Our server-rack customers need a basic rack power strip that hangs upright at the side of the rack and takes up no rack units.
It shares one single-phase feed among the machines. The feed has its own 10 A breaker, so we want no switch, breaker or meter.

1. Volume: 20,000 a year.
2. Outlets: fifteen IEC 60320 C13, in sets of three, with at least 20 mm between sets so that hands can find them.
3. Feed: one C14 inlet and a detachable cord that reaches a feed point 1.5 m away.
4. Rating: 230 V and 10 A in all. Any one outlet may take the whole 10 A.
5. Place of use: dry rooms at 0 to 45 °C, IP20.
6. Size: at most 680 mm long, 50 mm wide and 60 mm deep, with mounting parts but without plugs and cord.
7. Mass: at most 1.8 kg without the cord, so that one person can hang it.
8. Mounting: it hangs without tools on two keyholes in the rack, one above the other, 311.15 mm apart. Each has a 16 mm entry and a 10 mm slot below it, in sheet up to 2 mm thick. Either keyhole may have to carry 100 N of bar and cords.
9. Its back must also take our rack bracket near each end: 1.5 mm sheet, four M4x8 screws on a 25.4 mm square. A screw driven in without the bracket must not reach the wiring.
10. Plugs: each comes out at 10 to 50 N. Three neighbours pulled together at 50 N each, or one pushed in at 60 N, must not loosen an outlet.
11. Safety: it withstands 2,000 V between live parts and earth, and has at most 0.1 ohm from the inlet's earth to the case and to every outlet.
12. We are a sheet-metal and plastics shop. Our moulding presses take pieces up to 150 mm long. Hand wiring is our bottleneck, so allow at most 12 wire ends a unit.

## Design

**Fifteen outlets on three rails**

The wire-end limit settles the inside. A harness that visits fifteen outlets has at least 45 connections, and I may have 12 wire ends. So each pole gets one rigid strip past all the outlets, and wires only join the inlet to the strips and the earth to the case.

Straight strips decide which way the outlets face. With its long side along the bar, a C13 puts line and neutral on the same line, so two straight strips would collide. With the long side across the bar, the poles lie 7 mm apart in three lanes. The 30.5 mm wells then fit a case 44 mm wide, and the outlets stand 24 mm apart.

One moulding for all fifteen would be over 480 mm long, and even two sets in one piece come to 178 mm. Our presses stop at 150 mm. Fifteen single mouldings would need fifteen windows and a wider pitch to leave steel between them. I take one moulding for each set of three, with a 76 x 35.5 mm flange, at a pitch of 102 mm. That leaves 26 mm between flanges. Five sets take 484 mm, and a 610 mm case has room left for the inlet and its wiring.

The contacts could be stamped in one piece with the strips, but spring and conductor want different metals. At the strip's section of 6.3 x 0.8 mm, phosphor bronze has about six times the resistance of copper: roughly 1 W a strip against 0.17 W, with 10 A at the far end. So the contacts are 0.6 mm phosphor bronze and the strips are copper, both tinned, and they are soldered together. A robot needs about 3 s a joint. That is 45 x 3 = 135 s a bar, or 750 hours a year, which one cell can do.

The strip is 6.3 x 0.8 mm because its end is then a standard push-on tab. Beside a solder slot 5.0 x 0.8 = 4.0 mm² is left, so 10 A makes 2.5 A/mm². At the tab's detent hole it is 2.7. The slots lie 1.4 mm off centre, and the line's strip is turned over. Bare strips then stay at least 3.5 mm apart; with centred slots, earth and line would be 0.7 mm apart.

**Gripping a plug and holding the outlet**

Each contact is a small channel with two leaves that close to 0.72 mm. A 2 mm pin spreads each leaf 0.64 mm. I estimate 10 N a leaf, still to be tested. Three pins with two leaves each, at a friction of 0.2 to 0.45, give 12 to 27 N of withdrawal force.

The contacts drop into the moulding from behind, and a plate closes them in. A ledge 0.1 mm above each channel takes the pull, and the plate takes the push. The plate is 2.5 mm glass-filled nylon on two staked posts at each outlet, 27.8 mm apart. With 60 N in the middle of an end outlet, the moment is 60 x 27.8 / 4 = 417 N·mm. Beside a tail's passage about 15.6 mm of width remains, so the stress is about 26 MPa, against the roughly 100 MPa that such nylon bears. The passage's sharp corners raise it locally, which the push test must cover.

The body is unfilled V0 nylon, because its snap arms must flex. There are six, each 10.5 mm long and, after draft, 1.16 mm thick. Each barb catches 0.65 mm of steel, or 0.71 mm with the powder. Snapping in strains an arm by 1.5 x 1.16 x 0.71 / 10.5² = 1.1%, and a little more because the barb stiffens its outer part. Three plugs at 50 N put 25 N on each arm. Eight small ribs crush against the window's edge and take up the play.

At their feet, neighbouring contacts stand 2.8 mm apart, or 2.5 mm with their play taken up. A wall separates them, but the joint between body and plate would be a straight path past it. The wall therefore runs on as a 1 mm tongue into a groove in the plate.

**Closing the bar**

An aluminium extrusion would need its windows milled and separate end caps. We are a sheet-metal shop, so the case is two folded steel pans, pierced in progressive dies and powder coated. The sheet is 1.2 mm, which is what the snap-in inlet is sold for. The steel weighs about 1.25 kg; 1.5 mm sheet would add 0.3 kg and break the mass limit.

A flat lid on inturned lips would be simpler, but two 8 mm lips leave an opening of 25.6 mm, and the strips span 26.7 mm. The robot needs them clear. A case of the full 50 mm would clear them, but would leave nothing of the width limit for folding tolerance. So the cover is a second pan that nests inside the chassis. Its ends seat in the chassis's bends, and eight flush M3 screws go into tapped collars in its walls. Four more M3 threads near the ends serve accessories.

The bracket threads are blind clinch nuts. An M4x8 screw without its bracket goes 8 mm in, and the bore ends 9.7 mm in. The nuts' closed ends stand 3.7 mm behind the strips.

Powder insulates, so chassis and cover each get an earth stud, clinched in before coating with its contact area masked. The cover's lead must be long enough for the cover to lie beside the chassis, and it folds up as the case closes. A 0.4 mm polycarbonate film keeps that loop off the live strips, with 10 mm of room behind it. In all there are five wires of 2.5 mm², with ten ends.

**Hanging it**

Two cold-headed steel pegs are screwed to embossed pads 311.15 mm apart. The neck is 9.5 mm for the 10 mm slot, and the head is 14.5 mm for the 16 mm entry. There is 3 mm under the head for 2 mm sheet. With 100 N right under the head, the neck's rounded foot sees 300 N·mm, or about 5 MPa. Tipping on the edge of that 8.7 mm foot adds at most 300 / 4.35 = 69 N to the peg's M4 screw, which is little for an M4.

**Building it**

1. Clinch studs and nuts into the bare pans, then coat them.
2. Load nine contacts into each body, press on the plate and stake the posts.
3. Snap five modules into the chassis, lay on the strips and solder from the open back.
4. Snap in the inlet, fit the earth rings and push on the terminals.
5. Lay in the film, connect the cover's earth lead, close and screw the cover, and add the pegs.
6. Test earth, polarity and withstand voltage, then pack with the cord.

**Check against the brief**

- Volume: not fully shown. The repeated pieces are moulded, stamped or headed, and soldering takes 750 hours. The hours for moulding, loading 900,000 contacts and wiring are still to be worked out.
- Outlets: met. Fifteen C13, with 26 mm between sets.
- Feed: met. C14 inlet and a bought 1.98 m cord.
- Rating: to be tested for temperature rise at 45 °C, with one outlet taking the whole 10 A. That makes 2.7 A/mm² at most in the strips, 4 in the internal wires and 5.6 in a contact's soldered tip; I estimate 2 W of loss in all.
- IP20: met. No opening lets a finger reach live metal: the contact tips lie 4.6 mm behind the outlet's face, and the inlet's pins are dead once the cord is out.
- Size: met. 610 x 44 mm, and 54 mm deep from the inlet's flange to the pegs.
- Mass: met, at 1.6 kg.
- Keyholes and 100 N: the fit is met and the peg's stress is low. The pad, its nut and the screw are to be load tested.
- Brackets: met. Four M4 threads on a 25.4 mm square at each end, and an 8 mm screw in a closed bore 9.7 mm deep.
- Plug forces: 12 to 27 N by estimate, to be tested. The push and the triple pull are to be tested too.
- 2,000 V: to be tested on every bar.
- Earth: to be tested. The strip adds under 2 milliohms, so the joints decide.
- Presses and wiring: met. The longest moulding is 76 mm, and there are ten wire ends.

Some weak spots stay open. Soldering heat runs down the tails, and I estimate 150 to 165 °C at the plate, whose nylon melts at 220 °C. The 5.5 mm of free tail is there for that, and the first articles must prove it. Only friction holds the feed cord, so a snag can pull it out and stop every machine. We must ask the customers whether they need a retaining clip, which isn't in the model yet. Only weight holds the bar on its keyholes; where it may be knocked upwards, the brackets should be used, and the customers have yet to say where that is.

design.py (build123d, millimetres) builds the pieces and their assembly, and ends with product, the parts list, where each made piece names the folder of its shop programs. Its other words: bodies: what moves as one, the first standing still; joins: how the copies of a body hold; joints: a tree, each at 0 in the pose drawn; holds_by: the pair that keeps a setting, or hand, or load; flexible: thin and springy; stops: copies that meet at the end of a range; cables: drawn only; order: each copy with the way it comes from, and how far; show: about six seconds of the product at work; set: formed after fitting; comes_out: pulls right out; bends: pressed aside as the other moves; yearly: how many are made in a year; spec: the ratings, loads, sizes and flows of such a product; tools: tool points with their payload.

FILE: design.py
"""Basic zero-U rack power distribution unit: one C14 inlet, fifteen C13 outlets, 10 A at 230 V.

It has no fuse or breaker of its own, and relies on the one in its feed.
"""
from math import copysign

from build123d import *


# Case
LENGTH, WIDTH, DEPTH = 610, 44, 44
SHEET, BEND_R, CORNER_GAP = 1.2, 1, 0.2
COVER_GAP, COVER_DEPTH = 0.3, 30  # the gap has room for two coats of powder
COVER_END_DEPTH = 42.4  # its ends stand in the chassis's bends and set its depth
COVER_L, COVER_W = LENGTH - 2 * (SHEET + COVER_GAP), WIDTH - 2 * (SHEET + COVER_GAP)
M3, M4, M4_HOLE = 3, 4, 4.3
SCREW_XS, SCREW_BACK = (-267, 0, 267), 10
SINK_D, SINK_HOLE, CASE_SCREW_L = 5.5, 3.8, 4
SIDE_HOLE_XS, SIDE_HOLE_BACK, SIDE_HOLE_D = (-287, 287), 16, 4.5
COLLAR_H, SIDE_COLLAR_H = 1.1, 0.8  # those near the ends are lower, to clear the brake's punch
BRACKET_X, BRACKET_PITCH = 245, 25.4  # four M4 threads at each end take a rack bracket of 1.5 sheet, with M4x8 screws
BRACKET_HOLES = [(side * BRACKET_X + i * BRACKET_PITCH / 2, j * BRACKET_PITCH / 2) for side in (-1, 1) for i in (-1, 1) for j in (-1, 1)]
CLINCH_HOLE, CLINCH_SHANK, CLINCH_D, CLINCH_H = 5.4, 0.9, 7.9, 2  # self-clinching M4 nuts inside the cover
BLIND_D, BLIND_H, BLIND_BORE = 5.2, 9.8, 8.5  # their ends are closed, so that no screw reaches the liner
FRONT_STUD_X, BACK_STUD_X, FRONT_STUD_L, BACK_STUD_L = -245, -253, 15, 10

# Pegs for the rack's toolless keyholes, 12.25 inches apart
PEG_PITCH = 311.15
PAD_D, PAD_H = 25.4, 1.5
PEG_HEAD_D, PEG_HEAD_H, PEG_EDGE_R = 14.5, 2.5, 0.4
PEG_NECK_D, PEG_NECK_H = 9.5, 3
PEG_SINK_D, PEG_SCREW_HEAD_D, PEG_SCREW_L = 8.4, 7.5, 10  # DIN 965 M4
PEG_XS, PEG_H = (-PEG_PITCH / 2, PEG_PITCH / 2), PEG_NECK_H + PEG_HEAD_H

# IEC 60320 faces: size along and across the bar, cut corners, corner radius
C13 = (15.8, 23, 5, 2.5)
C14 = (16.3, 24.25, 5, 2)
WELL = (22.5, 30.5, 7, 4)  # sheet F: takes the shroud of a C14 plug
C13_DEPTH, C14_DEPTH = 18, 17
PIN_W, PIN_T, PIN_L, EARTH_LEAD = 4, 2, 12, 3
POLE_PITCH, EARTH_OFFSET = 14, 4
SLOT_W, SLOT_T = PIN_W + 0.6, PIN_T + 0.4
# Neutral, earth and line of an outlet; an inlet has line and neutral the other way round
POLES = [(EARTH_OFFSET / 2, -POLE_PITCH / 2), (-EARTH_OFFSET / 2, 0), (EARTH_OFFSET / 2, POLE_PITCH / 2)]
NEUTRAL, EARTH, LINE = range(3)

# Contact: a channel with two leaves, which the pin spreads by 0.65 each against about 10 N
LEAF_T, LEAF_R, LEAF_W = 0.6, 1.2, 5.6
LEAF_END, LEAF_FILLET = 3.8, 1  # the leaves reach past the pin on the open side
CHANNEL_W, CHANNEL_L, CHANNEL_WALL = 4.2, 6.5, 6.7
LEAF_ROOT, LEAF_L, LEAF_ANGLE = 8, 7.5, 8.5
FLARE_L, FLARE_ANGLE = 1.2, 32
TAIL_W, TAIL_L, TAIL_Y = 4.8, 8, (CHANNEL_W - LEAF_T) / 2  # its shoulders hold the bus strip 5.5 off the retainer
TIP_W, TIP_L, TIP_CHAMFER = 3, 2.4, 0.5
SPINE_X = LEAF_END - CHANNEL_WALL - LEAF_R - LEAF_T
CONTACT_TURNS = (180, 0, 0)  # line and neutral have their tails outward

# Outlet module
MODULES, MODULE_PITCH, FIRST_MODULE_X, OUTLET_PITCH = 5, 102, -162, 24
FLANGE_L, FLANGE_W, FLANGE_T, CORNER_R = 76, 35.5, 2, 1
NOSE_CHAMFER, MOUTH_CHAMFER = 0.6, 0.4  # they lead a plug in
WALL, SHELL, DRAFT, ROOT_R = 1.5, 1.3, 0.5, 0.4
BOSS_H = 3  # each core runs on behind its well, so that live metal lies over 4 behind the face
POCKET_L, POCKET_W, POCKET_R, POCKET_END = 6, 5.4, 0.3, LEAF_END + 0.15  # room for the leaves
GUIDE_W, GUIDE_LEAD = 4.15, 1.2  # the pocket's narrow end holds the contact's spine, 0.1 clear a side with its draft
LEDGE_L, LEDGE_T, LEDGE_PLAY = 1.5, 1.3, 0.1  # a rib there stops the spine when a plug is pulled
FIN_L, FIN_T, FIN_H = 1.4, 0.85, 6.5  # a fin between the leaves centres them on the pin's slot
ARM_X, ARM_W, ARM_ROOT, ARM_SLIT = 2, 6, 12, 1  # snap arms
BARB_H, BARB_L, BARB_LAND, SNAP_PLAY = 0.9, 7, 0.5, 0.25
END_PLAY, SIDE_PLAY = 0.45, 0.25  # in the window: room for powder and for the nylon's swelling
CRUSH_X, CRUSH_R, CRUSH_LEAD, CRUSH_GRIP = -3, 0.8, 3, 0.04  # crush ribs take up that play, 0.1 tight on the powder
POST_Y, POST_D, POST_HOLE, STAKE_D, STAKE_H = 13.9, 3, 3.2, 5, 1.7  # two heat-staked posts at each outlet
TONGUE_Y, TONGUE_L, TONGUE_T, TONGUE_H = 3.7, 7.5, 0.7, 1  # the walls between the poles run on into the retainer, for creepage
MODULE_XS = [FIRST_MODULE_X + i * MODULE_PITCH for i in range(MODULES)]
OUTLET_XS = (-OUTLET_PITCH, 0, OUTLET_PITCH)
POSTS = [(x, side * POST_Y) for x in OUTLET_XS for side in (-1, 1)]
TONGUES = [(x, side * TONGUE_Y) for x in OUTLET_XS for side in (-1, 1)]
BODY_L, BODY_W = 2 * OUTLET_PITCH + WELL[0] + 2 * SHELL, WELL[1] + 2 * SHELL
SHELL_DEPTH = C13_DEPTH + WALL - FLANGE_T
BODY_DEPTH = SHELL_DEPTH + BOSS_H
WINDOW_L, WINDOW_W = BODY_L + 2 * END_PLAY, BODY_W + 2 * SIDE_PLAY
HOLLOW_X, HOLLOW_L = 5.2, 2.4  # hollows beside the pockets keep the walls even

# Retainer
RETAINER_L, RETAINER_W, RETAINER_T = 68, 33, 2.5
PASSAGE, FUNNEL = (TAIL_W + 0.6, LEAF_T + 0.4), 0.5
GROOVE_PLAY = 0.25

# Bus strip: one for each pole runs past all modules; its near end is a 6.3 x 0.8 push-on tab
TAB_W, TAB_T, TAB_L = 6.3, 0.8, 8
TAB_TIP, TAB_HOLE, TAB_HOLE_BACK = 1, 1.7, 4
TAIL_SLOT_L, TAIL_SLOT_W, TAIL_SLOT_Y = TIP_W + 1, LEAF_T + 0.7, 1.4  # off centre, to keep the strips 3.5 apart
TAIL_XS = [module + outlet for module in MODULE_XS for outlet in OUTLET_XS]
STRIP_START, STRIP_END = TAIL_XS[0] - 13, TAIL_XS[-1] + 5
STRIP_TURNS = (0, 0, 180)  # the line's strip lies on its other face

# Liner
LINER_L, LINER_W, LINER_T, LINER_R = 602.5, 35.9, 0.4, 0.8
LINER_X = -COLLAR_H / 2  # it lies between the cover's near end and the collar in its far end
LINER_WALL_L, LINER_PLAY = 566, 0.5  # its walls end before the side threads
LINER_H = DEPTH - 2 * SHEET - BLIND_H - LINER_PLAY
LINER_SLOT_L, LINER_SLOT_W = 66, 12

# Bought inlet and cord
INLET_X, INLET_FLANGE, INLET_T, INLET_R = -274, (24, 31), 3, 2
INLET_CUT, INLET_PLAY, INLET_BEHIND = (20, 27.5), 0.2, 16
INLET_BARB_W, INLET_BARB_H, INLET_CATCH = 8, 1, SHEET + 0.1  # the sheet is masked behind the barbs
PIN_TIP = 0.7
GRIP_FRONT, GRIP_BACK, GRIP_L, GRIP_R = (17, 25), (15, 15), 20, 2
RIDGE, RIDGE_L = (16, 17), 4
RELIEF_D, RELIEF_END_D, RELIEF_L, RELIEF_RINGS, RELIEF_CORE = 13, 9, 24, 4, 8
CLIP_W, CLIP_L, CLIP_T, CLIP_BACK = 2.6, 12, 0.4, 17  # the connector's own contacts
CORD_D, CORD_PATH = 6.8, [([-285, -127, 6], [-0.2, -1, -0.2]), ([-304, -164, 3.4], [-0.8, -0.6, 0])]

# Bought wiring and earth fittings
WIRE_D = 3.6  # 2.5 mm2
FLAG, FLAG_BARREL_D, FLAG_BARREL_L, FLAG_GRIP = (9, 4, 12), 4.6, 10, 0.04
RING_D, RING_T, RING_NECK, BARREL_D, BARREL_L = 8.5, 0.8, 7, 4, 4.8
WASHER_D, WASHER_T, WASHER_TEETH, WASHER_NOTCH = 8, 0.5, 8, (1.8, 1.2)
NUT_AF, NUT_H = 7, 3.2
RING_TURNS = (-45, 0, 45)  # on the chassis stud: from the inlet, to the outlets, to the cover
STACK_H = 2 * WASHER_T + RING_T + NUT_H

UP, DOWN = (Align.CENTER, Align.CENTER, Align.MIN), (Align.CENTER, Align.CENTER, Align.MAX)


def keyed(length, width, cut, radius):
    """The IEC outline, with two corners cut on the earth side."""
    x, y = length / 2, width / 2
    with BuildSketch() as outline:
        Polygon((x, -y), (x, y), (cut - x, y), (-x, y - cut), (-x, cut - y), (cut - x, -y), align=None)
        fillet(outline.vertices().filter_by_position(Axis.X, -length, 0), radius / 2)
        fillet(outline.vertices().group_by(Axis.X)[-1], radius)
    return outline.sketch


def channel(width, height, thickness, radius):
    """Section of a folded U that stands on the x axis."""
    with BuildSketch() as section:
        Rectangle(width, height, align=(Align.CENTER, Align.MIN))
        fillet(section.vertices().group_by(Axis.Y)[0], radius + thickness)
        with Locations((0, thickness)):
            RectangleRounded(width - 2 * thickness, 2 * height, radius, align=(Align.CENTER, Align.MIN), mode=Mode.SUBTRACT)
    return section.sketch


def pan(length, width, depth, end_depth):
    """A folded pan, open to +z, whose sides overlap its ends."""
    bend = SHEET + BEND_R
    with BuildPart() as folded:
        with BuildSketch(Plane.YZ):
            add(channel(width, depth, SHEET, BEND_R))
        extrude(amount=length / 2 - bend, both=True)
        with BuildSketch(Plane.XZ):
            add(channel(length, end_depth, SHEET, BEND_R))
        extrude(amount=width / 2 - bend, both=True)
        with BuildSketch(Plane.XY.offset(bend)):
            with GridLocations(0, width - SHEET, 1, 2):
                Rectangle(length, SHEET)
        extrude(amount=depth - bend)
        with BuildSketch(Plane.XY.offset(bend)):
            with GridLocations(length - SHEET, 0, 2, 1):
                Rectangle(SHEET, width - 2 * (SHEET + CORNER_GAP))
        extrude(amount=end_depth - bend)
    return folded.part


def on_sides(width, xs, z):
    """Places on both sides of a pan, facing out."""
    return [Location((x, side * width / 2, z), (-90 * side, 0, 0)) for side in (-1, 1) for x in xs]


def screw_places(length, width, z):
    return on_sides(width, SCREW_XS, z) + [Location((side * length / 2, 0, z), (0, 90 * side, 0)) for side in (-1, 1)]


def contact_places(xs=OUTLET_XS):
    return [Location((x + px, py), turn) for x in xs for (px, py), turn in zip(POLES, CONTACT_TURNS)]


def make_chassis():
    with BuildPart() as chassis:
        add(pan(LENGTH, WIDTH, DEPTH, DEPTH))
        with BuildSketch():
            with Locations([(x, 0) for x in MODULE_XS]):
                RectangleRounded(WINDOW_L, WINDOW_W, CORNER_R)
            with Locations((INLET_X, 0)):
                RectangleRounded(*INLET_CUT, CORNER_R)
            with Locations((FRONT_STUD_X, 0)):
                Circle(M4 / 2)
        extrude(amount=SHEET, mode=Mode.SUBTRACT)
        with Locations(screw_places(LENGTH, WIDTH, DEPTH - SCREW_BACK)):
            CounterSinkHole(SINK_HOLE / 2, SINK_D / 2, SHEET, 90)
        with Locations(on_sides(WIDTH, SIDE_HOLE_XS, DEPTH - SIDE_HOLE_BACK)):
            Hole(SIDE_HOLE_D / 2, SHEET)
    return chassis.part


def make_cover():
    with BuildPart() as cover:
        add(pan(COVER_L, COVER_W, COVER_DEPTH, COVER_END_DEPTH))
        for z, mode in ((-PAD_H, Mode.ADD), (SHEET - PAD_H, Mode.SUBTRACT)):  # embossed pads under the pegs
            with Locations([(x, 0, z) for x in PEG_XS]):
                Cone(PAD_D / 2 - PAD_H, PAD_D / 2, PAD_H, align=UP, mode=mode)
        fillet(cover.edges().group_by(Axis.Z)[0], SHEET / 2)
        with Locations(*BRACKET_HOLES, *[(x, 0) for x in PEG_XS]):
            Hole(CLINCH_HOLE / 2, PAD_H + SHEET)
        with Locations((BACK_STUD_X, 0)):
            Hole(M4 / 2, SHEET)
        for places, height in ((screw_places(COVER_L, COVER_W, SCREW_BACK), COLLAR_H), (on_sides(COVER_W, SIDE_HOLE_XS, SIDE_HOLE_BACK), SIDE_COLLAR_H)):
            with Locations(places):  # tapped collars
                Cylinder((M3 + SHEET) / 2, SHEET + height, align=DOWN)
                Hole(M3 / 2, SHEET + height)
    return cover.part


def outlet_shell():
    """The outside of one outlet behind the flange, with a snap arm in each short wall."""
    catch, y = SHEET + SNAP_PLAY, BODY_W / 2
    with BuildPart() as shell:
        with BuildSketch():
            add(keyed(*WELL))
            offset(amount=SHELL)
        extrude(amount=-SHELL_DEPTH, taper=DRAFT)
        with BuildSketch(Plane.XY.offset(-SHELL_DEPTH)):
            add(keyed(*C13))
        extrude(amount=-BOSS_H, taper=DRAFT)
        with BuildSketch(Plane.XY.offset(-SHELL_DEPTH)):  # webs to the posts
            Rectangle(WALL, 2 * POST_Y)
        extrude(amount=-BOSS_H, taper=DRAFT)
        with BuildSketch(Plane.YZ.offset(ARM_X)):  # barbs
            Polygon((y - SHELL / 2, -catch), (y - SHELL / 2, -catch - BARB_L), (y + BARB_H, -catch - BARB_LAND), (y + BARB_H, -catch), align=None)
            mirror(about=Plane.YZ)
        extrude(amount=ARM_W / 2, both=True)
        with BuildSketch(Plane.XZ):  # slits round the arms
            with Locations((ARM_X, -ARM_ROOT / 2)):
                Rectangle(ARM_W + 2 * ARM_SLIT, ARM_ROOT)
            with Locations((ARM_X, -ARM_ROOT / 2 - catch)):
                Rectangle(ARM_W, ARM_ROOT, mode=Mode.SUBTRACT)
        extrude(amount=BODY_W, both=True, mode=Mode.SUBTRACT)
    return shell.part


def crush_ribs():
    """Round ribs that grip the window's edge, each with a lead-in."""
    x, y = (size / 2 + CRUSH_GRIP - CRUSH_R for size in (WINDOW_L, WINDOW_W))
    with BuildPart() as ribs:
        with Locations((-x, 0), (x, 0), *[(outlet + CRUSH_X, side * y) for outlet in OUTLET_XS for side in (-1, 1)]), Locations((0, 0, -WALL)):
            Cylinder(CRUSH_R, WALL, align=UP)
            Cone(CRUSH_R / 4, CRUSH_R, CRUSH_LEAD, align=DOWN)
    return ribs.part


def core_pockets():
    """Three contact pockets and three hollows in the back of one outlet's core."""
    x, y = -HOLLOW_X - HOLLOW_L / 2, POCKET_W / 2 + WALL
    with BuildSketch() as pockets:
        Polygon((x, y), (x + HOLLOW_L, y), (x + HOLLOW_L, y + WALL + HOLLOW_L), (x, y + WALL), align=None)
        mirror(about=Plane.XZ)
        with Locations(contact_places([0])), Locations((POCKET_END, 0)):
            Rectangle(POCKET_L, POCKET_W, align=(Align.MAX, Align.CENTER))
            Rectangle(POCKET_END - SPINE_X, GUIDE_W, align=(Align.MAX, Align.CENTER))
        with Locations((HOLLOW_X, 0)):
            Rectangle(HOLLOW_L, POCKET_W)
        fillet(pockets.vertices(), POCKET_R)
    return pockets.sketch


def outlet_moulding(post_length):
    """Three C13 outlets to IEC 60320 sheet F; the flange's back is z = 0."""
    floor, roof = FLANGE_T - C13_DEPTH, FLANGE_T - WALL
    outlets = [(x, 0) for x in OUTLET_XS]
    with BuildPart() as body:
        with BuildSketch():
            RectangleRounded(FLANGE_L, FLANGE_W, CORNER_R)
        extrude(amount=FLANGE_T, taper=4 * DRAFT)
        with Locations(outlets):
            add(outlet_shell())
        add(crush_ribs())
        for outline, taper, mode, lead_in in ((WELL, -DRAFT, Mode.SUBTRACT, MOUTH_CHAMFER), (C13, DRAFT, Mode.ADD, NOSE_CHAMFER)):
            with BuildSketch(Plane.XY.offset(floor)):
                with Locations(outlets):
                    add(keyed(*outline))
            extrude(amount=C13_DEPTH, taper=taper, mode=mode)
            chamfer(body.edges(Select.LAST).group_by(Axis.Z)[-1], lead_in)
        with BuildSketch(Plane.XY.offset(roof)):
            with Locations(outlets):
                add(core_pockets())
        extrude(amount=-C13_DEPTH - BOSS_H, taper=-DRAFT, mode=Mode.SUBTRACT)
        fillet(body.edges().filter_by_position(Axis.Z, floor - 0.01, floor + 0.01), ROOT_R)
        with BuildSketch(Plane.XY.offset(-BODY_DEPTH)):  # lead-ins to the guides
            with Locations(contact_places()):
                Rectangle(-2 * SPINE_X - GUIDE_LEAD, POCKET_W)
        extrude(amount=GUIDE_LEAD, taper=30, mode=Mode.SUBTRACT)
        with BuildSketch(Plane.XY.offset(FLANGE_T)):
            with Locations(outlets), Locations(POLES):
                Rectangle(SLOT_W, SLOT_T)
        extrude(amount=-WALL, taper=2 * DRAFT, mode=Mode.SUBTRACT)
        for x, length, thickness, height in ((SPINE_X, LEDGE_L, LEDGE_T, roof + BODY_DEPTH - CHANNEL_L - LEDGE_PLAY), (POCKET_END, FIN_L, FIN_T, FIN_H)):
            with BuildSketch(Plane.XY.offset(roof)):  # ledges and fins
                with Locations(contact_places()), Locations((x + copysign(ROOT_R, x), 0)):
                    Rectangle(length + ROOT_R, thickness, align=(Align.MAX if x > 0 else Align.MIN, Align.CENTER))
            extrude(amount=-height, taper=DRAFT)
        with BuildSketch(Plane.XY.offset(-SHELL_DEPTH)):
            with Locations(POSTS):
                Circle(POST_D / 2)
        extrude(amount=-BOSS_H - post_length, taper=DRAFT)
        with BuildSketch(Plane.XY.offset(-BODY_DEPTH)):
            with Locations(TONGUES):
                SlotOverall(TONGUE_L, TONGUE_T)
        extrude(amount=-TONGUE_H, taper=DRAFT)
    return body.part


def make_outlet_body():
    """The moulding with its posts staked over the retainer."""
    with BuildPart() as body:
        add(outlet_moulding(RETAINER_T))
        with Locations([(x, y, -BODY_DEPTH - RETAINER_T) for x, y in POSTS]):
            Cylinder(STAKE_D / 2, STAKE_H, align=DOWN)
    return body.part


def make_contact():
    """The pin comes in along z; the channel stands on z = 0, and the tail hangs below."""
    middle = LEAF_R + LEAF_T / 2
    with BuildPart() as contact:
        with BuildSketch(Plane.YZ.offset(LEAF_END)):
            with BuildLine():
                root = Line((TAIL_Y, 0), (TAIL_Y, LEAF_ROOT))
                knee = JernArc(root @ 1, root % 1, middle, LEAF_ANGLE)
                leaf = PolarLine(knee @ 1, LEAF_L, 90 + LEAF_ANGLE)
                nose = JernArc(leaf @ 1, leaf % 1, middle, -LEAF_ANGLE - FLARE_ANGLE)
                PolarLine(nose @ 1, FLARE_L, 90 - FLARE_ANGLE)
            trace(line_width=LEAF_T)
            mirror(about=Plane.YZ)
        extrude(amount=-LEAF_W)
        with BuildSketch():
            with Locations((SPINE_X, 0)):
                add(channel(CHANNEL_W, LEAF_END - SPINE_X, LEAF_T, LEAF_R), rotation=-90)
        extrude(amount=CHANNEL_L)
        fillet(contact.edges().filter_by(Axis.Y).sort_by_distance((LEAF_END - LEAF_W, 0, CHANNEL_L))[:2], LEAF_FILLET)
        with BuildSketch(Plane.XZ.offset(-TAIL_Y)) as tail:
            Rectangle(TAIL_W, TAIL_L, align=(Align.CENTER, Align.MAX))
            Rectangle(TIP_W, TAIL_L + TIP_L, align=(Align.CENTER, Align.MAX))
            chamfer(tail.vertices().group_by(Axis.Y)[0], TIP_CHAMFER)
        extrude(amount=LEAF_T / 2, both=True)
    return contact.part


def make_retainer():
    """Its face, z = 0, lies on the body's back and shuts the contacts in; funnels catch their tails."""
    with BuildPart() as retainer:
        with BuildSketch():
            RectangleRounded(RETAINER_L, RETAINER_W, CORNER_R)
            with Locations(contact_places()), Locations((0, TAIL_Y)):
                Rectangle(*PASSAGE, mode=Mode.SUBTRACT)
            with Locations(POSTS):
                Circle(POST_HOLE / 2, mode=Mode.SUBTRACT)
        extrude(amount=-RETAINER_T)
        chamfer([edge for hole in retainer.faces().sort_by(Axis.Z)[-1].inner_wires() for edge in hole.edges()], FUNNEL)
        with BuildSketch():  # grooves for the body's tongues
            with Locations(TONGUES):
                SlotOverall(TONGUE_L + 2 * GROOVE_PLAY, TONGUE_T + 2 * GROOVE_PLAY)
        extrude(amount=-TONGUE_H - GROOVE_PLAY, taper=DRAFT, mode=Mode.SUBTRACT)
    return retainer.part


def make_bus_strip():
    with BuildPart() as strip:
        with BuildSketch() as outline:
            with Locations((STRIP_START, 0)):
                Rectangle(STRIP_END - STRIP_START, TAB_W, align=(Align.MIN, Align.CENTER))
            chamfer(outline.vertices(), TAB_TIP)
            with Locations((STRIP_START + TAB_HOLE_BACK, 0)):  # for the terminal's detent
                Circle(TAB_HOLE / 2, mode=Mode.SUBTRACT)
            with Locations([(x, TAIL_SLOT_Y) for x in TAIL_XS]):
                RectangleRounded(TAIL_SLOT_L, TAIL_SLOT_W, TAB_T / 2, mode=Mode.SUBTRACT)
        extrude(amount=TAB_T / 2, both=True)
    return strip.part


def make_liner():
    """Insulating film round the wiring, trapped between the chassis and the closed ends of the cover's nuts."""
    with BuildPart() as liner:
        with BuildSketch(Plane.YZ):
            add(channel(LINER_W, LINER_H, LINER_T, LINER_R))
        extrude(amount=LINER_WALL_L / 2, both=True)
        Box(LINER_L, LINER_W - 2 * (LINER_R + LINER_T), LINER_T, align=UP)
        with BuildSketch():
            with Locations((-LINER_L / 2, 0)):  # open at the end, to pass round the cover's earth lead
                SlotOverall(2 * LINER_SLOT_L, LINER_SLOT_W)
        extrude(amount=LINER_T, mode=Mode.SUBTRACT)
    return liner.part

def make_peg():
    with BuildPart() as peg:
        Cylinder(PEG_NECK_D / 2, PEG_NECK_H, align=UP)
        with Locations((0, 0, PEG_NECK_H)):
            Cylinder(PEG_HEAD_D / 2, PEG_HEAD_H, align=UP)
        fillet(peg.edges().filter_by(GeomType.CIRCLE), PEG_EDGE_R)
        with Locations((0, 0, PEG_H)):
            CounterSinkHole(M4_HOLE / 2, PEG_SINK_D / 2, PEG_H, 90)
    return peg.part


def make_inlet():
    """Snap-in C14 inlet to IEC 60320; the flange's back is z = 0."""
    y = INLET_CUT[1] / 2 - INLET_PLAY
    with BuildPart() as inlet:
        with BuildSketch():
            RectangleRounded(*INLET_FLANGE, INLET_R)
        extrude(amount=INLET_T)
        with BuildSketch():
            RectangleRounded(INLET_CUT[0] - 2 * INLET_PLAY, 2 * y, INLET_R)
        extrude(amount=-INLET_BEHIND)
        with BuildSketch(Plane.YZ):
            Polygon((y, -INLET_CATCH), (y, -INLET_CATCH - BARB_L), (y + INLET_BARB_H, -INLET_CATCH), align=None)
            mirror(about=Plane.YZ)
        extrude(amount=INLET_BARB_W / 2, both=True)
        with BuildSketch(Plane.XY.offset(INLET_T)):
            add(keyed(*C14))
        extrude(amount=-C14_DEPTH, mode=Mode.SUBTRACT)
        with Locations(POLES):
            Box(PIN_W, PIN_T, INLET_BEHIND, align=DOWN, mode=Mode.SUBTRACT)
    return inlet.part


def inlet_pin(length):
    with BuildPart() as pin:
        with Locations((0, 0, -INLET_BEHIND)):
            Box(PIN_W, PIN_T, INLET_BEHIND + INLET_T - C14_DEPTH + length, align=UP)
            Box(TAB_W, TAB_T, TAB_L, align=DOWN)
        chamfer(pin.edges().group_by(Axis.Z)[-1], PIN_TIP)
    return pin.part


def make_inlet_live_pin():
    return inlet_pin(PIN_L)


def make_inlet_earth_pin():
    return inlet_pin(PIN_L + EARTH_LEAD)


def make_cord_connector():
    """C13 connector to IEC 60320, moulded onto the cord; its face is z = 0."""
    ridge_z = C13_DEPTH + GRIP_L
    relief_z, step = ridge_z + RIDGE_L, RELIEF_L / RELIEF_RINGS
    with BuildPart() as connector:
        with BuildSketch():
            add(keyed(*C13))
        extrude(amount=C13_DEPTH)
        for z, size in ((C13_DEPTH, GRIP_FRONT), (ridge_z, GRIP_BACK)):
            with BuildSketch(Plane.XY.offset(z)):
                RectangleRounded(*size, GRIP_R)
        loft()
        with BuildSketch(Plane.XY.offset(ridge_z)):
            RectangleRounded(*RIDGE, GRIP_R)
        extrude(amount=RIDGE_L)
        with Locations((0, 0, relief_z)):
            Cone(RELIEF_D / 2, RELIEF_END_D / 2, RELIEF_L, align=UP)
        with BuildSketch(*[Plane.XY.offset(relief_z + i * step) for i in range(1, RELIEF_RINGS)]):
            Circle(RELIEF_D)
            Circle(RELIEF_CORE / 2, mode=Mode.SUBTRACT)
        extrude(amount=step / 4, mode=Mode.SUBTRACT)
        with Locations(POLES):
            Box(SLOT_W, CLIP_W, CLIP_BACK, align=UP, mode=Mode.SUBTRACT)
        with Locations((0, 0, CLIP_BACK)):
            Cylinder(CORD_D / 2, relief_z + RELIEF_L, align=UP, mode=Mode.SUBTRACT)
    return connector.part


def make_connector_contact():
    with BuildPart() as clip:
        with BuildSketch(Plane.YZ):
            add(channel(CLIP_W, CLIP_L, CLIP_T, CLIP_T), rotation=180)
        extrude(amount=SLOT_W / 2, both=True)
    return clip.part


def make_flag_terminal():
    """Insulated push-on receptacle; its mouth is z = 0, and the wire leaves along +x."""
    with BuildPart() as flag:
        Box(*FLAG, align=UP)
        with Locations(Location((0, 0, FLAG[2] - FLAG[1] / 2), (0, 90, 0))):
            Cylinder(FLAG_BARREL_D / 2, FLAG_BARREL_L, align=UP)
        Box(TAB_W, TAB_T - FLAG_GRIP, TAB_L, align=UP, mode=Mode.SUBTRACT)
    return flag.part


def make_straight_terminal():
    """The same receptacle with its barrel in line; its mouth is x = 0, and the wire leaves along +x."""
    with BuildPart() as terminal:
        with Locations(Location((0, 0, 0), (0, 90, 90))):
            Box(*FLAG, align=UP)
            with Locations((0, 0, FLAG[2])):
                Cylinder(FLAG_BARREL_D / 2, FLAG_BARREL_L, align=UP)
            Box(TAB_W, TAB_T - FLAG_GRIP, TAB_L, align=UP, mode=Mode.SUBTRACT)
    return terminal.part


def make_ring_terminal():
    with BuildPart() as terminal:
        with BuildSketch():
            Circle(RING_D / 2)
            Rectangle(RING_NECK + RING_T, BARREL_D - RING_T, align=(Align.MIN, Align.CENTER))
            Circle(M4_HOLE / 2, mode=Mode.SUBTRACT)
        extrude(amount=RING_T)
        with BuildSketch(Plane.YZ.offset(RING_NECK)):
            with Locations((0, BARREL_D / 2)):
                Circle(BARREL_D / 2)
                Circle(BARREL_D / 2 - RING_T, mode=Mode.SUBTRACT)
        extrude(amount=BARREL_L)
    return terminal.part


def make_toothed_washer():
    with BuildPart() as washer:
        with BuildSketch():
            Circle(WASHER_D / 2)
            Circle(M4_HOLE / 2, mode=Mode.SUBTRACT)
            with PolarLocations(WASHER_D / 2, WASHER_TEETH):
                Rectangle(*WASHER_NOTCH, mode=Mode.SUBTRACT)
        extrude(amount=WASHER_T)
    return washer.part


def countersunk_screw(d, length, head_d, neck_d):
    head_h = (head_d - neck_d) / 2
    with BuildPart() as screw:
        Cylinder(d / 2, length, align=DOWN)
        chamfer(screw.edges().sort_by(Axis.Z)[0], d / 10)
        Cone(neck_d / 2, head_d / 2, head_h, align=DOWN)
        for plane in (Plane.XZ, Plane.YZ):  # cross recess
            with BuildSketch(plane):
                Polygon((-d / 2, 0), (-d / 6, -d / 2), (d / 6, -d / 2), (d / 2, 0), align=None)
            extrude(amount=d / 8, both=True, mode=Mode.SUBTRACT)
    return screw.part


def make_case_screw():
    return countersunk_screw(M3, CASE_SCREW_L, SINK_D, SINK_HOLE)


def make_peg_screw():
    with BuildPart() as screw:
        add(countersunk_screw(M4, PEG_SCREW_L, PEG_SINK_D, M4_HOLE))
        Cylinder(PEG_SCREW_HEAD_D / 2, PEG_SCREW_L, align=DOWN, mode=Mode.INTERSECT)
    return screw.part


def make_clinch_nut():
    with BuildPart() as nut:
        Cylinder(CLINCH_D / 2, CLINCH_H, align=UP)
        Cylinder(BLIND_D / 2, BLIND_H, align=UP)
        Cylinder(CLINCH_HOLE / 2, CLINCH_SHANK, align=DOWN)
        Hole(M4 / 2, BLIND_BORE)
    return nut.part


def clinch_stud(length):
    with BuildPart() as stud:
        Cylinder(M4 / 2, length, align=UP)
        chamfer(stud.edges().sort_by(Axis.Z)[-1], M4 / 10)
    return stud.part


def make_earth_stud():
    return clinch_stud(FRONT_STUD_L)


def make_cover_stud():
    return clinch_stud(BACK_STUD_L)


def make_earth_nut():
    with BuildPart() as nut:
        with BuildSketch():
            RegularPolygon(NUT_AF / 2, 6, major_radius=False)
            Circle(M4 / 2, mode=Mode.SUBTRACT)
        extrude(amount=NUT_H)
    return nut.part


# Frames on the front and the back of the case, with z pointing out of it or into it
AXIS_Z = WIDTH / 2
FRONT_OUT, FRONT_IN = Location((0, 0, AXIS_Z), (90, 0, 0)), Location((0, 0, AXIS_Z), (-90, 0, 0))
BACK_OUT, BACK_IN = Pos(0, DEPTH) * FRONT_IN, Pos(0, DEPTH) * FRONT_OUT
MODULE_PLACES = [FRONT_OUT * Pos(x, 0) for x in MODULE_XS]
TAIL_PLACES = [FRONT_OUT * place * Pos(0, TAIL_Y, -BODY_DEPTH - TAIL_L - TAB_T / 2) for place in contact_places([0])]
STRIP_PLACES = [Pos(tail.position) * Rot(90 + turn, 0, 0) * Pos(0, -TAIL_SLOT_Y) for tail, turn in zip(TAIL_PLACES, STRIP_TURNS)]
TERMINAL_PLACES = [place * Location((STRIP_START + TAB_L, 0), 180) for place in STRIP_PLACES]
INLET_PLACE = FRONT_OUT * Pos(INLET_X, 0)
CONNECTOR_PLACE = INLET_PLACE * Pos(0, 0, INLET_T - C14_DEPTH)
FLAG_PLACES = [FRONT_IN * Pos(INLET_X + x, y, INLET_BEHIND) for x, y in POLES]
FRONT_STUD, BACK_STUD = FRONT_IN * Pos(FRONT_STUD_X, 0), BACK_IN * Pos(BACK_STUD_X, 0)
# The inlet's earth has a nut of its own; the two leads that go on lie over it, under a second nut
RING_PLACES = [FRONT_STUD * Location((0, 0, SHEET + z), turn) for z, turn in zip((WASHER_T, STACK_H, STACK_H + RING_T), RING_TURNS)]
RING_PLACES += [BACK_STUD * Pos(0, 0, SHEET + WASHER_T)]
STACK_TOPS = [RING_PLACES[i] * Pos(0, 0, RING_T) for i in (0, 2, 3)]

if __name__ == "__main__":
    body, contact, retainer, strip = make_outlet_body(), make_contact(), make_retainer(), make_bus_strip()
    live_pin, clip, flag, ring = make_inlet_live_pin(), make_connector_contact(), make_flag_terminal(), make_ring_terminal()
    peg, peg_screw, case_screw, clinch_nut = make_peg(), make_peg_screw(), make_case_screw(), make_clinch_nut()
    terminal, washer, nut = make_straight_terminal(), make_toothed_washer(), make_earth_nut()
    assembly = Compound(children=[
        FRONT_IN * make_chassis(),  # Chassis-1
        BACK_IN * make_cover(),  # Cover-1
        FRONT_OUT * Pos(LINER_X, 0, -SHEET - LINER_H) * make_liner(),  # Liner-1
        *[place * body for place in MODULE_PLACES],  # Outlet body
        *[place * Pos(0, 0, -BODY_DEPTH) * pole * contact for place in MODULE_PLACES for pole in contact_places()],  # Contact
        *[place * Pos(0, 0, -BODY_DEPTH) * retainer for place in MODULE_PLACES],  # Retainer
        *[place * strip for place in STRIP_PLACES],  # Bus strip
        INLET_PLACE * make_inlet(),  # Inlet-1
        *[INLET_PLACE * Pos(*POLES[pole]) * live_pin for pole in (LINE, NEUTRAL)],  # Inlet live pin
        INLET_PLACE * Pos(*POLES[EARTH]) * make_inlet_earth_pin(),  # Inlet earth pin-1
        *[place * flag for place in FLAG_PLACES],  # Flag terminal
        *[place * terminal for place in TERMINAL_PLACES],  # Straight terminal
        CONNECTOR_PLACE * make_cord_connector(),  # Cord connector-1
        *[CONNECTOR_PLACE * Pos(x, y, CLIP_BACK) * clip for x, y in reversed(POLES)],  # Connector contact
        FRONT_STUD * make_earth_stud(),  # Earth stud-1
        BACK_STUD * make_cover_stud(),  # Cover stud-1
        *[place * Pos(0, 0, SHEET) * washer for place in (FRONT_STUD, BACK_STUD)],  # Toothed washer
        *[place * washer for place in STACK_TOPS],  # Toothed washer
        *[place * ring for place in RING_PLACES],  # Ring terminal
        *[place * Pos(0, 0, WASHER_T) * nut for place in STACK_TOPS],  # Earth nut
        *[BACK_IN * Pos(x, y, SHEET) * clinch_nut for x, y in BRACKET_HOLES],  # Clinch nut
        *[BACK_IN * Pos(x, 0, SHEET - PAD_H) * clinch_nut for x in PEG_XS],  # Clinch nut
        *[BACK_OUT * Pos(x, 0, PAD_H) * peg for x in PEG_XS],  # Peg
        *[BACK_OUT * Pos(x, 0, PAD_H + PEG_H) * peg_screw for x in PEG_XS],  # Peg screw
        *[FRONT_IN * place * case_screw for place in screw_places(LENGTH, WIDTH, DEPTH - SCREW_BACK)],  # Case screw
    ])


def at(place, *point):
    return (place * Pos(*point)).position


def copies(piece, count, first=1):
    return [f"{piece}-{first + i}" for i in range(count)]


def wire(pole, *points):
    return {"d": WIRE_D, "finish": ("blue plastic", "green-yellow plastic", "brown plastic")[pole], "through": [["frame", *point] for point in points]}


def barrel(place, x, z, way):
    """The mouth of a terminal's barrel, where a wire leaves (way 1) or arrives (way -1)."""
    return at(place, x, 0, z), way * (at(place, 1, 0, 0) - place.position)


def from_inlet(pole):
    return barrel(FLAG_PLACES[pole], FLAG_BARREL_L, FLAG[2] - FLAG[1] / 2, 1)


def onto_strip(pole):
    return barrel(TERMINAL_PLACES[pole], FLAG[2] + FLAG_BARREL_L, 0, -1)


def ring_end(i, way):
    return barrel(RING_PLACES[i], RING_NECK + BARREL_L, BARREL_D / 2, way)


def over_stud(*point):
    return FRONT_STUD.position + point


def module_steps(i):
    return [{"group": f"module {i + 1}", "steps": [
        {"put": [f"Outlet body-{i + 1}"]},
        {"put": copies("Contact", 9, 9 * i + 1), "from": REAR, "travel": 30},
        {"put": [f"Retainer-{i + 1}"], "from": REAR, "travel": 15}]},
        {"put": [f"@module {i + 1}"], "from": FRONT, "travel": 40}]


def stack(way, *names):
    return [{"put": [name], "from": way, "travel": 50} for name in names]


def thread(d, pitch, start, length):
    return [{"male": True, "d": d, "pitch": pitch, "from": [0, 0, -start], "to": [0, 0, -length]}]


FRONT, REAR, RIGHT, LEFT, ABOVE, BELOW = [0, -1, 0], [0, 1, 0], [1, 0, 0], [-1, 0, 0], [0, 0, 1], [0, 0, -1]
CORD_IN_CONNECTOR = [at(CONNECTOR_PLACE, 0, 0, z) for z in (CLIP_BACK, C13_DEPTH + GRIP_L + RIDGE_L + RELIEF_L)]
INLET = "IEC appliance inlet C14, 10 A, snap-in, 1.2 mm panel"
CORD = "mains cord with moulded C13 connector, 10 A 250 V, 1.98 m, 3 x 1 mm2"
INLET_PINS = ["Inlet live pin-1", "Inlet earth pin-1", "Inlet live pin-2"]
CORD_PARTS = ["Cord connector-1", *copies("Connector contact", 3)]
PUSH_ONS = copies("Flag terminal", 3) + copies("Straight terminal", 3)
CLINCH_NUTS = copies("Clinch nut", len(BRACKET_HOLES) + len(PEG_XS))
PAINT, NYLON, UNPLUG = "#303638 paint", "#25282b plastic", 30

product = {
    "name": "Basic zero-U rack PDU, 15 x C13, 10 A",
    "yearly": 20000,
    "pieces": {
        "Chassis": {"folder": "chassis", "material": "steel DC01", "finish": PAINT},
        "Cover": {"folder": "cover", "material": "steel DC01", "finish": PAINT},
        "Liner": {"folder": "liner", "material": "PC V0", "finish": "black plastic", "flexible": True},
        "Outlet body": {"folder": "outlet_body", "material": "PA6 V0", "finish": NYLON, "set": True},
        "Contact": {"folder": "contact", "material": "phosphor bronze", "finish": "tin"},  # spring temper
        "Retainer": {"folder": "retainer", "material": "PA6-GF30 V0", "finish": NYLON},  # filled, to be stiff under a plug's push
        "Bus strip": {"folder": "bus_strip", "material": "copper", "finish": "tin"},
        "Peg": {"folder": "peg", "material": "cold-heading steel C10C", "finish": PAINT},
        "Inlet": {"bought": INLET, "material": "PA6 V0", "finish": NYLON, "grams": 6},
        "Inlet live pin": {"bought": INLET, "material": "brass, nickel plated", "finish": "nickel"},
        "Inlet earth pin": {"bought": INLET, "material": "brass, nickel plated", "finish": "nickel"},
        "Cord connector": {"bought": CORD, "material": "pvc", "finish": "black plastic"},
        "Connector contact": {"bought": CORD, "material": "brass", "finish": "brass", "flexible": True},
        "Flag terminal": {"bought": "insulated flag push-on terminal 6.3 x 0.8, 1.5-2.5 mm2", "material": "brass, tinned", "finish": "blue plastic", "grams": 1.5},
        "Straight terminal": {"bought": "insulated push-on terminal 6.3 x 0.8, 1.5-2.5 mm2", "material": "brass, tinned", "finish": "blue plastic", "grams": 1.5},
        "Ring terminal": {"bought": "uninsulated crimp ring terminal M4, 1.5-2.5 mm2", "material": "copper, tinned", "finish": "tin", "grams": 0.7},
        "Toothed washer": {"bought": "toothed lock washer DIN 6797 A M4", "material": "spring steel", "finish": "zinc steel", "grams": 0.1},
        # Only a stud's flush head is coated, its thread is bare zinc; the head's ribs and wider rim are not drawn
        "Earth stud": {"bought": f"STUD M4x{FRONT_STUD_L}", "finish": PAINT},
        "Cover stud": {"bought": f"STUD M4x{BACK_STUD_L}", "finish": PAINT},
        "Earth nut": {"bought": "ISO4032 M4"},
        "Clinch nut": {"bought": "blind self-clinching nut M4, closed end", "material": "steel", "finish": "zinc steel", "grams": 1.2,
                       "threads": [{"male": False, "d": M4, "pitch": 0.7, "from": [0, 0, -CLINCH_SHANK], "to": [0, 0, BLIND_BORE - 1]}]},
        "Case screw": {"bought": f"cross-recessed undercut countersunk screw M3x{CASE_SCREW_L}", "material": "steel", "finish": "blackened steel",
                       "grams": 0.3, "threads": thread(M3, 0.5, (SINK_D - SINK_HOLE) / 2, CASE_SCREW_L)},
        "Peg screw": {"bought": f"cross-recessed countersunk screw DIN 965 M4x{PEG_SCREW_L}", "material": "steel", "finish": "zinc steel",
                      "grams": 1.1, "threads": thread(M4, 0.7, (PEG_SINK_D - M4_HOLE) / 2, PEG_SCREW_L)},
    },
    "bodies": {"frame": ["Chassis-1"], "cord": CORD_PARTS},
    "joins": [
        *[[name, "Chassis-1", "snap"] for name in ("Inlet-1", *copies("Outlet body", MODULES))],
        *[[f"Outlet body-{i + 1}", f"Retainer-{i + 1}", "stake"] for i in range(MODULES)],
        # A robot solders each tip in its slot from the open back, in 3 s; 5.5 down the thin tail the retainer stays under 170 C
        *[[f"Contact-{n + 1}", f"Bus strip-{n % 3 + 1}", "solder"] for n in range(9 * MODULES)],
        # Nuts and studs are clinched: the sheet flows into their grooves, so they are drawn size on size
        *[[name, "Cover-1", "press"] for name in (*CLINCH_NUTS, "Cover stud-1")],
        ["Earth stud-1", "Chassis-1", "press"],
        # Push-on terminals grip by spring and dimple, and can be pulled off
        *[[push_on, tab, "press"] for push_on, tab in zip(PUSH_ONS, INLET_PINS + copies("Bus strip", 3))],
    ],
    "joints": [{"name": "unplug", "type": "slide", "on": "frame", "moves": "cord", "at": CONNECTOR_PLACE.position, "axis": FRONT,
                "range": [0, UNPLUG], "comes_out": True, "holds_by": ["Connector contact-2", "Inlet earth pin-1"]}],  # all three contacts grip
    "stops": [{"joint": "unplug", "at": 0, "between": ["Cord connector-1", "Inlet-1"]}],
    "bends": [[clip, pin] for clip, pin in zip(CORD_PARTS[1:], INLET_PINS)],
    "cables": [
        # The connector is moulded onto the cord with its strain relief; the rest of the 1.98 m and the far plug are not drawn
        {"d": CORD_D, "finish": "black rubber", "through": [*[["cord", point, FRONT] for point in CORD_IN_CONNECTOR], *[["frame", *point] for point in CORD_PATH]]},
        # Inlet to bus strips: line and neutral cross over
        wire(NEUTRAL, from_inlet(NEUTRAL), (over_stud(-2, 24, 7), [4, -1, -1]), (over_stud(12, 23, 0), [3, 0, -2]), onto_strip(NEUTRAL)),
        wire(LINE, from_inlet(LINE), (over_stud(-2, 28, -7), [4, 1, 1]), (over_stud(12, 29, 0), [3, 0, 2]), onto_strip(LINE)),
        # Earth goes first to the chassis stud, and from there to the outlets and to the cover
        wire(EARTH, from_inlet(EARTH), (over_stud(-5, 22, -5), [3, -2, -1]), (over_stud(19, 13, 10), [-1, -4, 3]), ring_end(0, -1)),
        wire(EARTH, ring_end(1, 1), (over_stud(20, 18, 1), [1, 6, 0]), onto_strip(EARTH)),
        # The cover's lead is about 160 long, so that the cover can lie beside the chassis; its loop folds into the room behind the liner
        wire(EARTH, ring_end(2, 1), (over_stud(12, 18, -15), [-1, 3, 0]), (over_stud(-1, 27, 0), [0, 3, 4]), (over_stud(5, 35, 3), [4, 1, 0]),
             (over_stud(47, 37, 9), RIGHT), (over_stud(56, 38, 0), BELOW), (over_stud(46, 39, -9), LEFT), ring_end(3, -1)),
    ],
    "order": [
        {"put": ["Chassis-1"]},
        {"put": ["Earth stud-1"], "from": FRONT, "travel": 15},  # studs and nuts are clinched into the bare pans, before the powder coat
        *[step for i in range(MODULES) for step in module_steps(i)],
        {"put": copies("Bus strip", 3), "from": REAR, "travel": 25},
        {"put": ["Inlet-1", *INLET_PINS], "from": FRONT, "travel": 30},
        *stack(REAR, "Toothed washer-1", "Ring terminal-1", "Toothed washer-3", "Earth nut-1"),
        *stack(REAR, "Ring terminal-2", "Ring terminal-3", "Toothed washer-4", "Earth nut-2"),
        {"put": copies("Flag terminal", 3), "from": REAR, "travel": 35},
        {"put": copies("Straight terminal", 3), "path": [[-10, 0, 0], [0, 30, 0]]},
        {"put": ["Liner-1"], "from": REAR, "travel": 50},
        {"group": "back", "steps": [
            {"put": ["Cover-1"]},
            {"put": CLINCH_NUTS, "from": FRONT, "travel": 35},
            {"put": ["Cover stud-1"], "from": REAR, "travel": 15},
            *stack(FRONT, "Toothed washer-2", "Ring terminal-4", "Toothed washer-5", "Earth nut-3")]},
        {"put": ["@back"], "from": REAR, "travel": 50},
        *[{"put": copies("Case screw", count, first), "from": way, "travel": 10}
          for count, first, way in ((3, 1, ABOVE), (3, 4, BELOW), (1, 7, LEFT), (1, 8, RIGHT))],
        {"put": copies("Peg", 2), "from": REAR, "travel": 10},
        {"put": copies("Peg screw", 2), "from": REAR, "travel": 15},
        {"put": CORD_PARTS, "from": FRONT, "travel": 25},
    ],
    "show": [{"move": {"unplug": UNPLUG}, "seconds": 3}, {"move": {"unplug": 0}, "seconds": 3}],
    "spec": {
        "volts": 230, "watts": 2300, "ip": 20, "celsius": [0, 45],  # the watts pass through; it loses about 2 itself
        "size": [LENGTH, None, WIDTH], "grams": 1600,
        "mates": [["Outlet body-1", "C13"], ["Inlet-1", "C14"], ["Cord connector-1", "C13"]],
        # Its weight keeps it in the rack's keyholes; it is lifted along its length before this pull
        "swap": {"pull": FRONT, "grip": "Chassis-1", "tools": False},
        "amps": {"Bus strip-1": 10, "Bus strip-3": 10, "Contact-1": 10},
        # The inlet's pins are covered while they are live, and dead once the cord is pulled
        "live": {name: 230 for names in (copies("Bus strip", 3), copies("Contact", 9 * MODULES)) for n, name in enumerate(names) if n % 3 != EARTH},
        # Three plugs pulled at once, one pushed home, a stiff one in an end outlet's contacts, and the bar with its cords hanging on one peg
        "loads": [{"on": "Outlet body-3", "newtons": 150, "way": FRONT}, {"on": "Outlet body-3", "newtons": 100, "way": REAR},
                  {"on": "Retainer-3", "newtons": 60, "way": REAR, "at": at(MODULE_PLACES[2], OUTLET_PITCH, 0, -BODY_DEPTH)},
                  {"on": "Peg-1", "newtons": 100, "way": LEFT}],
    },
}
